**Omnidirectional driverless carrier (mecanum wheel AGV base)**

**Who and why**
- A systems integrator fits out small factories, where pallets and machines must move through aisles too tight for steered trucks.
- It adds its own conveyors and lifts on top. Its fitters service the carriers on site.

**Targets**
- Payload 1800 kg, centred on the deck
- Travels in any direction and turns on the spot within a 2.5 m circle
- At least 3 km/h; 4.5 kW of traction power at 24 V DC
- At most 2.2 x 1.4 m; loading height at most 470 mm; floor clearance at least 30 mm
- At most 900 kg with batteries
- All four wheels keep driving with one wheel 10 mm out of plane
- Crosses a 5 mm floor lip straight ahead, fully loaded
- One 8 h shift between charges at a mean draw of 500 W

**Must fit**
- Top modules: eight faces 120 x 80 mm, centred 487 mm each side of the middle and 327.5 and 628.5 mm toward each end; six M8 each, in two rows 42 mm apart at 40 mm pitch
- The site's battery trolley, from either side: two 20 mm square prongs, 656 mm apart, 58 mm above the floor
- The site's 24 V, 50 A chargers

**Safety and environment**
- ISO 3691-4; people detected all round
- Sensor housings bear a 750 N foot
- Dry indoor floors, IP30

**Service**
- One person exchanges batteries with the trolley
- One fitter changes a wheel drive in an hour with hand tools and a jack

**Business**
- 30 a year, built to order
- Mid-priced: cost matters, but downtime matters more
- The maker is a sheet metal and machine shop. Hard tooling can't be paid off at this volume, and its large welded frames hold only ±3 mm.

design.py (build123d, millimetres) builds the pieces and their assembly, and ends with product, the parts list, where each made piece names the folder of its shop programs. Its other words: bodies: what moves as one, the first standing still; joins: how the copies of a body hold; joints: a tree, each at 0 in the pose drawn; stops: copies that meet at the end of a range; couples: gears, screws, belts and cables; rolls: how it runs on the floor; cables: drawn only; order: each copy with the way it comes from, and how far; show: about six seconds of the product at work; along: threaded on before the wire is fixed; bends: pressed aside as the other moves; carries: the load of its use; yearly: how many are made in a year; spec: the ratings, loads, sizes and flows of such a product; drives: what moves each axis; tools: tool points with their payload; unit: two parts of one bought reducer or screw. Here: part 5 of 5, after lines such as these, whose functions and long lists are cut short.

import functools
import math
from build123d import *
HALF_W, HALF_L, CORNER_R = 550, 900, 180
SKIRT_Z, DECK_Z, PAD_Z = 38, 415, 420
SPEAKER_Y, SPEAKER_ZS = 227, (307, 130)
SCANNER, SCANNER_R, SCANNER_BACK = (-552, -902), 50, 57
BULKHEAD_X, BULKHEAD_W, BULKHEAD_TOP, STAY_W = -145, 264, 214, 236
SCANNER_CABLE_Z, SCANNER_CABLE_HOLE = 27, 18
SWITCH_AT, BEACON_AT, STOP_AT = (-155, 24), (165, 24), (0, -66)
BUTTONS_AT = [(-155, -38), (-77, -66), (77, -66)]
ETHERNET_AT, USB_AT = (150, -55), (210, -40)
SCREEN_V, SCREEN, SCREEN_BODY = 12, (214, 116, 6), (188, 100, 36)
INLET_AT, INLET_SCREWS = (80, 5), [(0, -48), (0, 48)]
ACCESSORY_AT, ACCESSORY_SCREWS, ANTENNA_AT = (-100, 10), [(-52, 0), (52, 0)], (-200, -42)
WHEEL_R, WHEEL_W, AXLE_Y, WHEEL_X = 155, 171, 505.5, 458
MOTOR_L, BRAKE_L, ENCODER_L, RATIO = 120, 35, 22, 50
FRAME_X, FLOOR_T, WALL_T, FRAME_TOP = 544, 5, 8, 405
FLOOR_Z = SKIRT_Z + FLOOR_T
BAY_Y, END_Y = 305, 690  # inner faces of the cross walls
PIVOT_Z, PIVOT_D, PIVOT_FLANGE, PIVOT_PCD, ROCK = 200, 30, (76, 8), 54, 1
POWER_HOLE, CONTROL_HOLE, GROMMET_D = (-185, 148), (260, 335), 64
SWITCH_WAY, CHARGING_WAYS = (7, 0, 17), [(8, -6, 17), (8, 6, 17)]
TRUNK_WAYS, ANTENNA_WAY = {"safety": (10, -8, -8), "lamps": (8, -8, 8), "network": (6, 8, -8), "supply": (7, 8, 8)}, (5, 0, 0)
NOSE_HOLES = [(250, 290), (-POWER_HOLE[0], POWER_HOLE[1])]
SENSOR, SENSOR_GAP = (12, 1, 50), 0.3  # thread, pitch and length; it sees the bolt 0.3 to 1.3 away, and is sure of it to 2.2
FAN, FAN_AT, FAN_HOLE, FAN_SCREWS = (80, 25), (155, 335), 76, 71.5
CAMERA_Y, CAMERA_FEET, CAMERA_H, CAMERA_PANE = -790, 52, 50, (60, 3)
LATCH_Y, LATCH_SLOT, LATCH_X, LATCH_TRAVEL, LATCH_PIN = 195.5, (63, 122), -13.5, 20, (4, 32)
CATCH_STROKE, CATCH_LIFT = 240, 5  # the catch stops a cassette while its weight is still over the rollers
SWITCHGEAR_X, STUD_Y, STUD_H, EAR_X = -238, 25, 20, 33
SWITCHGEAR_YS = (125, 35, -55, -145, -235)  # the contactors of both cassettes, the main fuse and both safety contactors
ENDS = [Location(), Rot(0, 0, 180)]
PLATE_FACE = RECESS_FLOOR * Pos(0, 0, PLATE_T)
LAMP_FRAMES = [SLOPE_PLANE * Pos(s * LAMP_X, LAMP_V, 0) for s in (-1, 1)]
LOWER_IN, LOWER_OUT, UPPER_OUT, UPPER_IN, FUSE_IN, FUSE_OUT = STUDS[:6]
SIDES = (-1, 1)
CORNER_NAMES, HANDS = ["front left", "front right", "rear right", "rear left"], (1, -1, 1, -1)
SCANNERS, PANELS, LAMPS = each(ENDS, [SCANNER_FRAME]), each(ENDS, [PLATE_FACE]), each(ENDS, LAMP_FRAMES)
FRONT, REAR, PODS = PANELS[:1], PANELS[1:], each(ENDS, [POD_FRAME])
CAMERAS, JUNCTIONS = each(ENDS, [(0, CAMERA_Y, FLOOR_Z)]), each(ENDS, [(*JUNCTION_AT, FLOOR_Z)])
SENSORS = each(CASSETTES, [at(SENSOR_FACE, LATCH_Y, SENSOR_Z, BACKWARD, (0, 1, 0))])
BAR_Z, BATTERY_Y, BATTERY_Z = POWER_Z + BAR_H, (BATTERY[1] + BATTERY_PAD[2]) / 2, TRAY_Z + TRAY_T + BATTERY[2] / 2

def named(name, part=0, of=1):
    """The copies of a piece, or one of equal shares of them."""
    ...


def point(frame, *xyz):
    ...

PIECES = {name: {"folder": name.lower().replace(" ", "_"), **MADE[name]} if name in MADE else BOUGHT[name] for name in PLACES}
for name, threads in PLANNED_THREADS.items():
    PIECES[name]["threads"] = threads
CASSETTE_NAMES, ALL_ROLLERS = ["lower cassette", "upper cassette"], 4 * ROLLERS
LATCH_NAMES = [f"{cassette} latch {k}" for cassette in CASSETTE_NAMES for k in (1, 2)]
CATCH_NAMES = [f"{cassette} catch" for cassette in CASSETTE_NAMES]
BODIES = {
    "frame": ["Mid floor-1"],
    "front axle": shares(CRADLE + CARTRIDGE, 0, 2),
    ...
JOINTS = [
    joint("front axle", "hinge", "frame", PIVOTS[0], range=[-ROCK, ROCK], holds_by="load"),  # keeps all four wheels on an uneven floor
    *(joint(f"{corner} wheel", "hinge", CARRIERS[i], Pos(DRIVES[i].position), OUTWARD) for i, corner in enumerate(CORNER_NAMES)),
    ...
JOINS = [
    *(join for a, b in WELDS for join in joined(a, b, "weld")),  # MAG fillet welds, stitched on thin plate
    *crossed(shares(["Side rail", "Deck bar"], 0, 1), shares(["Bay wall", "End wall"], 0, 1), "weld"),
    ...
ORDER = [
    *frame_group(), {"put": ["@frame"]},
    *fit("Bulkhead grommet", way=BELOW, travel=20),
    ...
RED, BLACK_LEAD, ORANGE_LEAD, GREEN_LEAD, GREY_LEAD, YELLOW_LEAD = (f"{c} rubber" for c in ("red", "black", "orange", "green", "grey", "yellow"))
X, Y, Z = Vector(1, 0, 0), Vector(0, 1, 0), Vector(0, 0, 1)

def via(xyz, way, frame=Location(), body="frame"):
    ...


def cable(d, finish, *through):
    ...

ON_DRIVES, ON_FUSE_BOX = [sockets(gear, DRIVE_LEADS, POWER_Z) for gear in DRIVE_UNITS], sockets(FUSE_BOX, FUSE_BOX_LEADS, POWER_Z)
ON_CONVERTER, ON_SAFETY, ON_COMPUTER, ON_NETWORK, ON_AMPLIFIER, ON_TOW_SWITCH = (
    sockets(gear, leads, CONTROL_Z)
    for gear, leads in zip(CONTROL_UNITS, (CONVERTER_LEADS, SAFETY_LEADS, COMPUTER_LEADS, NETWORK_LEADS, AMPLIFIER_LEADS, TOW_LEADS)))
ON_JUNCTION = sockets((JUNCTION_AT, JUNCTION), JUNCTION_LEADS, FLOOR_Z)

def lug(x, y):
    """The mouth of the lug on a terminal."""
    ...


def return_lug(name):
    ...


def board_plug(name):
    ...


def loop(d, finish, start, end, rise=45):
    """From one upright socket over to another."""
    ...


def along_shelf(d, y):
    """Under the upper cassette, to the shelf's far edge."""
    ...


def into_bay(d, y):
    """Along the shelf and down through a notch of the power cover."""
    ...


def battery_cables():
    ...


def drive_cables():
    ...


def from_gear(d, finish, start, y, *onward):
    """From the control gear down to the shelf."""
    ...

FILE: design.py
def control_cables():
    def coil(y, side):
        return (SWITCHGEAR_X + side * 17, y, BAR_Z - 6)

    def to_bay(d, finish, start, y, *onward):
        return from_gear(d, finish, start, y, *into_bay(d, y), *onward)

    lower, upper, _, first, second = SWITCHGEAR_YS
    lower_sensor, upper_sensor = (via((0, 0, SENSOR[2]), -Z, sensor) for sensor in SENSORS)
    supplies = ((ON_SAFETY["supply"], "safety", 30), (ON_COMPUTER["supply"], "computer", 65), (ON_NETWORK["supply"], "network", 100),
                (ON_AMPLIFIER["supply"], "amplifier", 80), (board_plug("supply"), "board", 105))
    return [
        loop(8, RED, lug(SWITCHGEAR_X, FUSE_OUT), ON_FUSE_BOX["feed"], 55), loop(7, BLACK_LEAD, return_lug("fuse box"), ON_FUSE_BOX["minus"], 35),
        loop(5, GREY_LEAD, ON_FUSE_BOX["lower coil"], coil(lower, -1), 60), loop(5, GREY_LEAD, ON_FUSE_BOX["upper coil"], coil(upper, -1), 75),
        to_bay(7, RED, ON_CONVERTER["plus"], 140, via((-205, 195, 160), Y - 0.6 * Z), via(ON_FUSE_BOX["converter"], -Z)),
        to_bay(7, BLACK_LEAD, ON_CONVERTER["minus"], -152, via((-290, -70, 188), Y - 0.6 * X), via(return_lug("converter"), -Z)),
        to_bay(5, YELLOW_LEAD, ON_SAFETY["coil 1"], -118, via(coil(first, 1), -Z)),
        to_bay(5, YELLOW_LEAD, ON_SAFETY["coil 2"], -128, via((-212, -190, 160), -Y - 0.6 * Z), via(coil(second, 1), -Z)),
        to_bay(6, YELLOW_LEAD, ON_SAFETY["fuse box"], 127, via((-207, 180, 158), Y - 0.6 * Z), via(ON_FUSE_BOX["safety"], -Z)),
        to_bay(7, GREY_LEAD, ON_SAFETY["drives"], -175, via((-330, -222, 186), -X), via(ON_DRIVES[0]["bus 1"], -Z)),
        to_bay(5, YELLOW_LEAD, ON_SAFETY["brakes"], -140, via((-320, -200, 190), -X - 0.5 * Y), via(ON_DRIVES[0]["brake 1"], -Z)),
        loop(5, YELLOW_LEAD, ON_SAFETY["tow key"], ON_TOW_SWITCH["safety"]),
        to_bay(5, GREY_LEAD, ON_AMPLIFIER["right"], -192, via((-400, -SPEAKER_Y + 20, 185), -X), via((36 - HALF_W, -SPEAKER_Y, SPEAKER_ZS[1]), -X)),
        cable(5, GREY_LEAD, via(ON_AMPLIFIER["left"], Z), via((490, SPEAKER_Y + 10, SPEAKER_ZS[0] - 12), X + Z), via((HALF_W - 36, SPEAKER_Y, SPEAKER_ZS[0]), X)),
        from_gear(4, YELLOW_LEAD, ON_SAFETY["upper latch"], -204, *along_shelf(4, -204), upper_sensor),
        from_gear(4, YELLOW_LEAD, ON_SAFETY["lower latch"], 153, *along_shelf(4, 153), via((-180, 153, 190), -Z), via((-178, 165, 90), -Z), via((-140, 180, FLOOR_Z + 8), X), lower_sensor),
        *(loop(5, RED, ON_CONVERTER[lead], end, rise) for end, lead, rise in supplies),
        *(cable(4, RED, via(ON_CONVERTER[f"fan {k + 1}"], Z), via((300, s * 240, 385), s * Y - 0.8 * X), via((FAN_AT[0] + FAN[0] / 2, s * (BAY_Y - FAN[1] + 5), FAN_AT[1] + 20), -X))
          for k, s in enumerate(SIDES)),
        loop(6, GREEN_LEAD, ON_COMPUTER["safety"], ON_SAFETY["computer"], 35), loop(6, GREEN_LEAD, ON_COMPUTER["network"], ON_NETWORK["computer"]),
        loop(4, GREY_LEAD, ON_COMPUTER["audio"], ON_AMPLIFIER["audio"]), loop(5, GREY_LEAD, ON_COMPUTER["board"], board_plug("bus")),
    ]


def trunk(e, way, finish, start, *onward):
    """From the control gear through an axle bay into a nose."""
    s, (d, dx, dz), (x, z), (nose_x, nose_z) = 2 * e - 1, way, CONTROL_HOLE, NOSE_HOLES[0]
    mid = ((start[0] + x) / 2, (start[1] + s * BAY_Y) / 2, 365)
    across = [via((0, s * AXLE_Y + 2 * dx, z + dz), -X + 0.4 * Y)] if e else []
    return cable(d, finish, via(start, Z), via(mid, Vector(x - start[0], s * BAY_Y - start[1])), *(via((x + dx, s * (BAY_Y + y), z + dz), s * Y) for y in (-8, 18)), *across,
                 *(via((nose_x - s * dx, y - END_Y, nose_z + dz), -Y, ENDS[e]) for y in (12, -14)), *onward)


def nose_cables(e):
    end, name = ENDS[e], ("front", "rear")[e]

    def plug(lead):
        return via(ON_JUNCTION[lead], -Z, end)

    trunks = ((YELLOW_LEAD, ON_SAFETY[name], "safety"), (GREY_LEAD, board_plug(name), "lamps"), (GREEN_LEAD, ON_NETWORK[name], "network"), (RED, ON_CONVERTER[name], "supply"))
    cables = [trunk(e, TRUNK_WAYS[lead], colour, start, plug(lead)) for colour, start, lead in trunks]
    panel = [("stop", STOP_AT, 48, YELLOW_LEAD), ("beacon", BEACON_AT, 24, GREY_LEAD)]
    if e:
        panel.append(("switch or pilot", (INLET_AT[0], INLET_AT[1] - 22), 22, YELLOW_LEAD))
        cables.append(trunk(e, ANTENNA_WAY, BLACK_LEAD, ON_COMPUTER["antenna"], via((170, -735, 215), -X - 0.3 * Z, end), via((-130, -770, 190), -X, end), via((*ANTENNA_AT, -12), Z, REAR[0])))
        cables.append(cable(11, GREY_LEAD, via((*ACCESSORY_AT, -22), -Z, REAR[0]), via((10, -755, 160), X - 0.5 * Z, end), plug("accessory")))
    else:
        panel += [("switch or pilot", SWITCH_AT, 52, RED), ("screen", (0, SCREEN_V), SCREEN_BODY[2], GREEN_LEAD), ("service", ETHERNET_AT, 30, GREEN_LEAD),
                  *((f"button {k + 1}", p, 36, GREY_LEAD) for k, p in enumerate(BUTTONS_AT))]
        cables.append(cable(5, BLACK_LEAD, via((*USB_AT, -26), -Z, PLATE_FACE), via((140, -15, -70), -X, PLATE_FACE), via((70, SCREEN_V, -SCREEN_BODY[2]), Z, PLATE_FACE)))
    starts = [(lead, PLATE_FACE * Pos(*p, -depth), colour) for lead, p, depth, colour in panel] + [(f"lamp {k + 1}", lamp, GREY_LEAD) for k, lamp in enumerate(LAMP_FRAMES)]
    for lead, frame, colour in starts:
        (x, y, _), below = ON_JUNCTION[lead], (frame * Pos(0, 0, -14)).position
        run = [via(((below.X + x) / 2, y + 20, 160), X * (x - below.X), end)] if abs(x - below.X) > 110 else []
        cables.append(cable(5, colour, via((0, 0, 0), -Z, end * frame), via((0, 0, -14), -Z, end * frame), *run, plug(lead)))
    cables.append(cable(7, YELLOW_LEAD, via((-SCANNER_BACK, 0, SCANNER_CABLE_Z), -X, SCANNERS[e]), via((BULKHEAD_X - WALL_T - 5, 0, SCANNER_CABLE_Z), -X, SCANNERS[e]),
                        via((-330, -745, 70), X, end), via((20, -745, 70), X, end), via((120, -760, 128), X, end), plug("scanner")))
    cables.append(loop(6, GREEN_LEAD, point(CAMERAS[e], 0, 0, CAMERA_H), point(end, *ON_JUNCTION["camera"]), 50))
    return cables


def switch_cable():
    """From the front junction box over the motors to the fuse box."""
    d, dx, dz = SWITCH_WAY
    x, z, nose_x = POWER_HOLE[0] + dx, POWER_HOLE[1] + dz, NOSE_HOLES[1][0]
    return [cable(d, RED, via(ON_JUNCTION["fuse box"], Z), *(via((nose_x, y - END_Y, z), Y) for y in (-14, 32)), via((0, -AXLE_Y, 255), Y - 1.5 * X),
                  *(via((x, y - BAY_Y, z), Y) for y in (-35, 8)), via((-228, -170, 190), Y), via((-228, 190, 190), Y), via(ON_FUSE_BOX["switch"], -Z))]


def charging_cables():
    (hole_x, hole_z), cables = POWER_HOLE, []
    ends = ((RED, [via(ON_FUSE_BOX["charger"], -Z)]), (BLACK_LEAD, [via((-255, 205, 180), -X - Y), via(return_lug("charger"), -Z)]))
    for (colour, end), (d, dx, dz) in zip(ends, CHARGING_WAYS):
        x, z = hole_x + dx, hole_z + dz
        cables.append(cable(d, colour, via((INLET_AT[0] - dx, INLET_AT[1], -22), -Z, REAR[0]), via((x, END_Y + 14, z), -Y), via((x, END_Y - 30, z), -Y), via((x, AXLE_Y, 245), -Y),
                            via((x, BAY_Y + 35, z), -Y), via((x, BAY_Y - 8, z), -Y), *end))
    return cables


CABLES = battery_cables() + drive_cables() + control_cables() + nose_cables(0) + nose_cables(1) + switch_cable() + charging_cables()

WHEEL_JOINTS = [f"{corner} wheel" for corner in CORNER_NAMES]

product = {
    "name": "Mecanum wheel carrier, 1800 kg",
    "yearly": 30,
    "pieces": PIECES,
    "bodies": BODIES,
    "joins": JOINS,
    "joints": JOINTS,
    "stops": [
        {"joint": "front axle", "at": -ROCK, "between": ["Cradle end-1", "Stop screw-1"]},
        {"joint": "front axle", "at": ROCK, "between": ["Cradle end-2", "Stop screw-2"]},
        *({"joint": name, "at": 0, "between": [f"Runner-{2 * c + 1}", f"Runner stop screw-{2 * c + 1}"]} for c, name in enumerate(CASSETTE_NAMES)),
        *({"joint": name, "at": end, "between": [f"Safety catch-{c + 1}", f"Catch pin-{2 * c + 2}"]} for c, name in enumerate(CATCH_NAMES) for end in (0, CATCH_LIFT)),
    ],
    "bends": [[f"Buffer-{k}", f"Cradle end-{k}"] for k in (1, 2)],
    "couples": [{"follows": f"{corner} rotor", "drive": f"{corner} wheel", "ratio": RATIO, "between": [f"Gearhead input-{i + 1}", f"Gearhead output-{i + 1}"], "unit": True}
                for i, corner in enumerate(CORNER_NAMES)],
    # 3.6 N m x 50 x 0.94 at the wheel, twice that at the peak; 3000 rpm / 50 is 3.5 km/h
    "drives": [{"joint": name, "by": [f"Motor stator-{i + 1}", f"Motor rotor-{i + 1}"], "rated": 168, "peak": 336, "speed": 360, "brake": True} for i, name in enumerate(WHEEL_JOINTS)],
    "rolls": {"along": [0, -1, 0], "wheels": [[name, *named("Tread", i, 4)] for i, name in enumerate(WHEEL_JOINTS)]},
    "tools": [{"on": "Load pad-1", "at": [0, 0, PAD_Z], "payload_kg": 1800}],  # the load stands on the eight pads, clear of the cover
    "carries": [{"on": named("Load pad"), "newtons": 17660}],
    "cables": CABLES,
    "order": ORDER,
    "show": [
        {"light": True, "seconds": 0.5},
        {"move": {"roll": 1100}, "seconds": 2.2},
        {"move": {"roll": 0}, "seconds": 2.2},
        {"move": {latch: LATCH_TRAVEL for latch in LATCH_NAMES[:2]}, "seconds": 0.4},
        {"move": {CASSETTE_NAMES[0]: CATCH_STROKE}, "seconds": 1},
    ],
    "spec": {"size": [1255, 1973, PAD_Z], "grams": 750000, "volts": 24, "watts": 4500, "ip": 30},
}
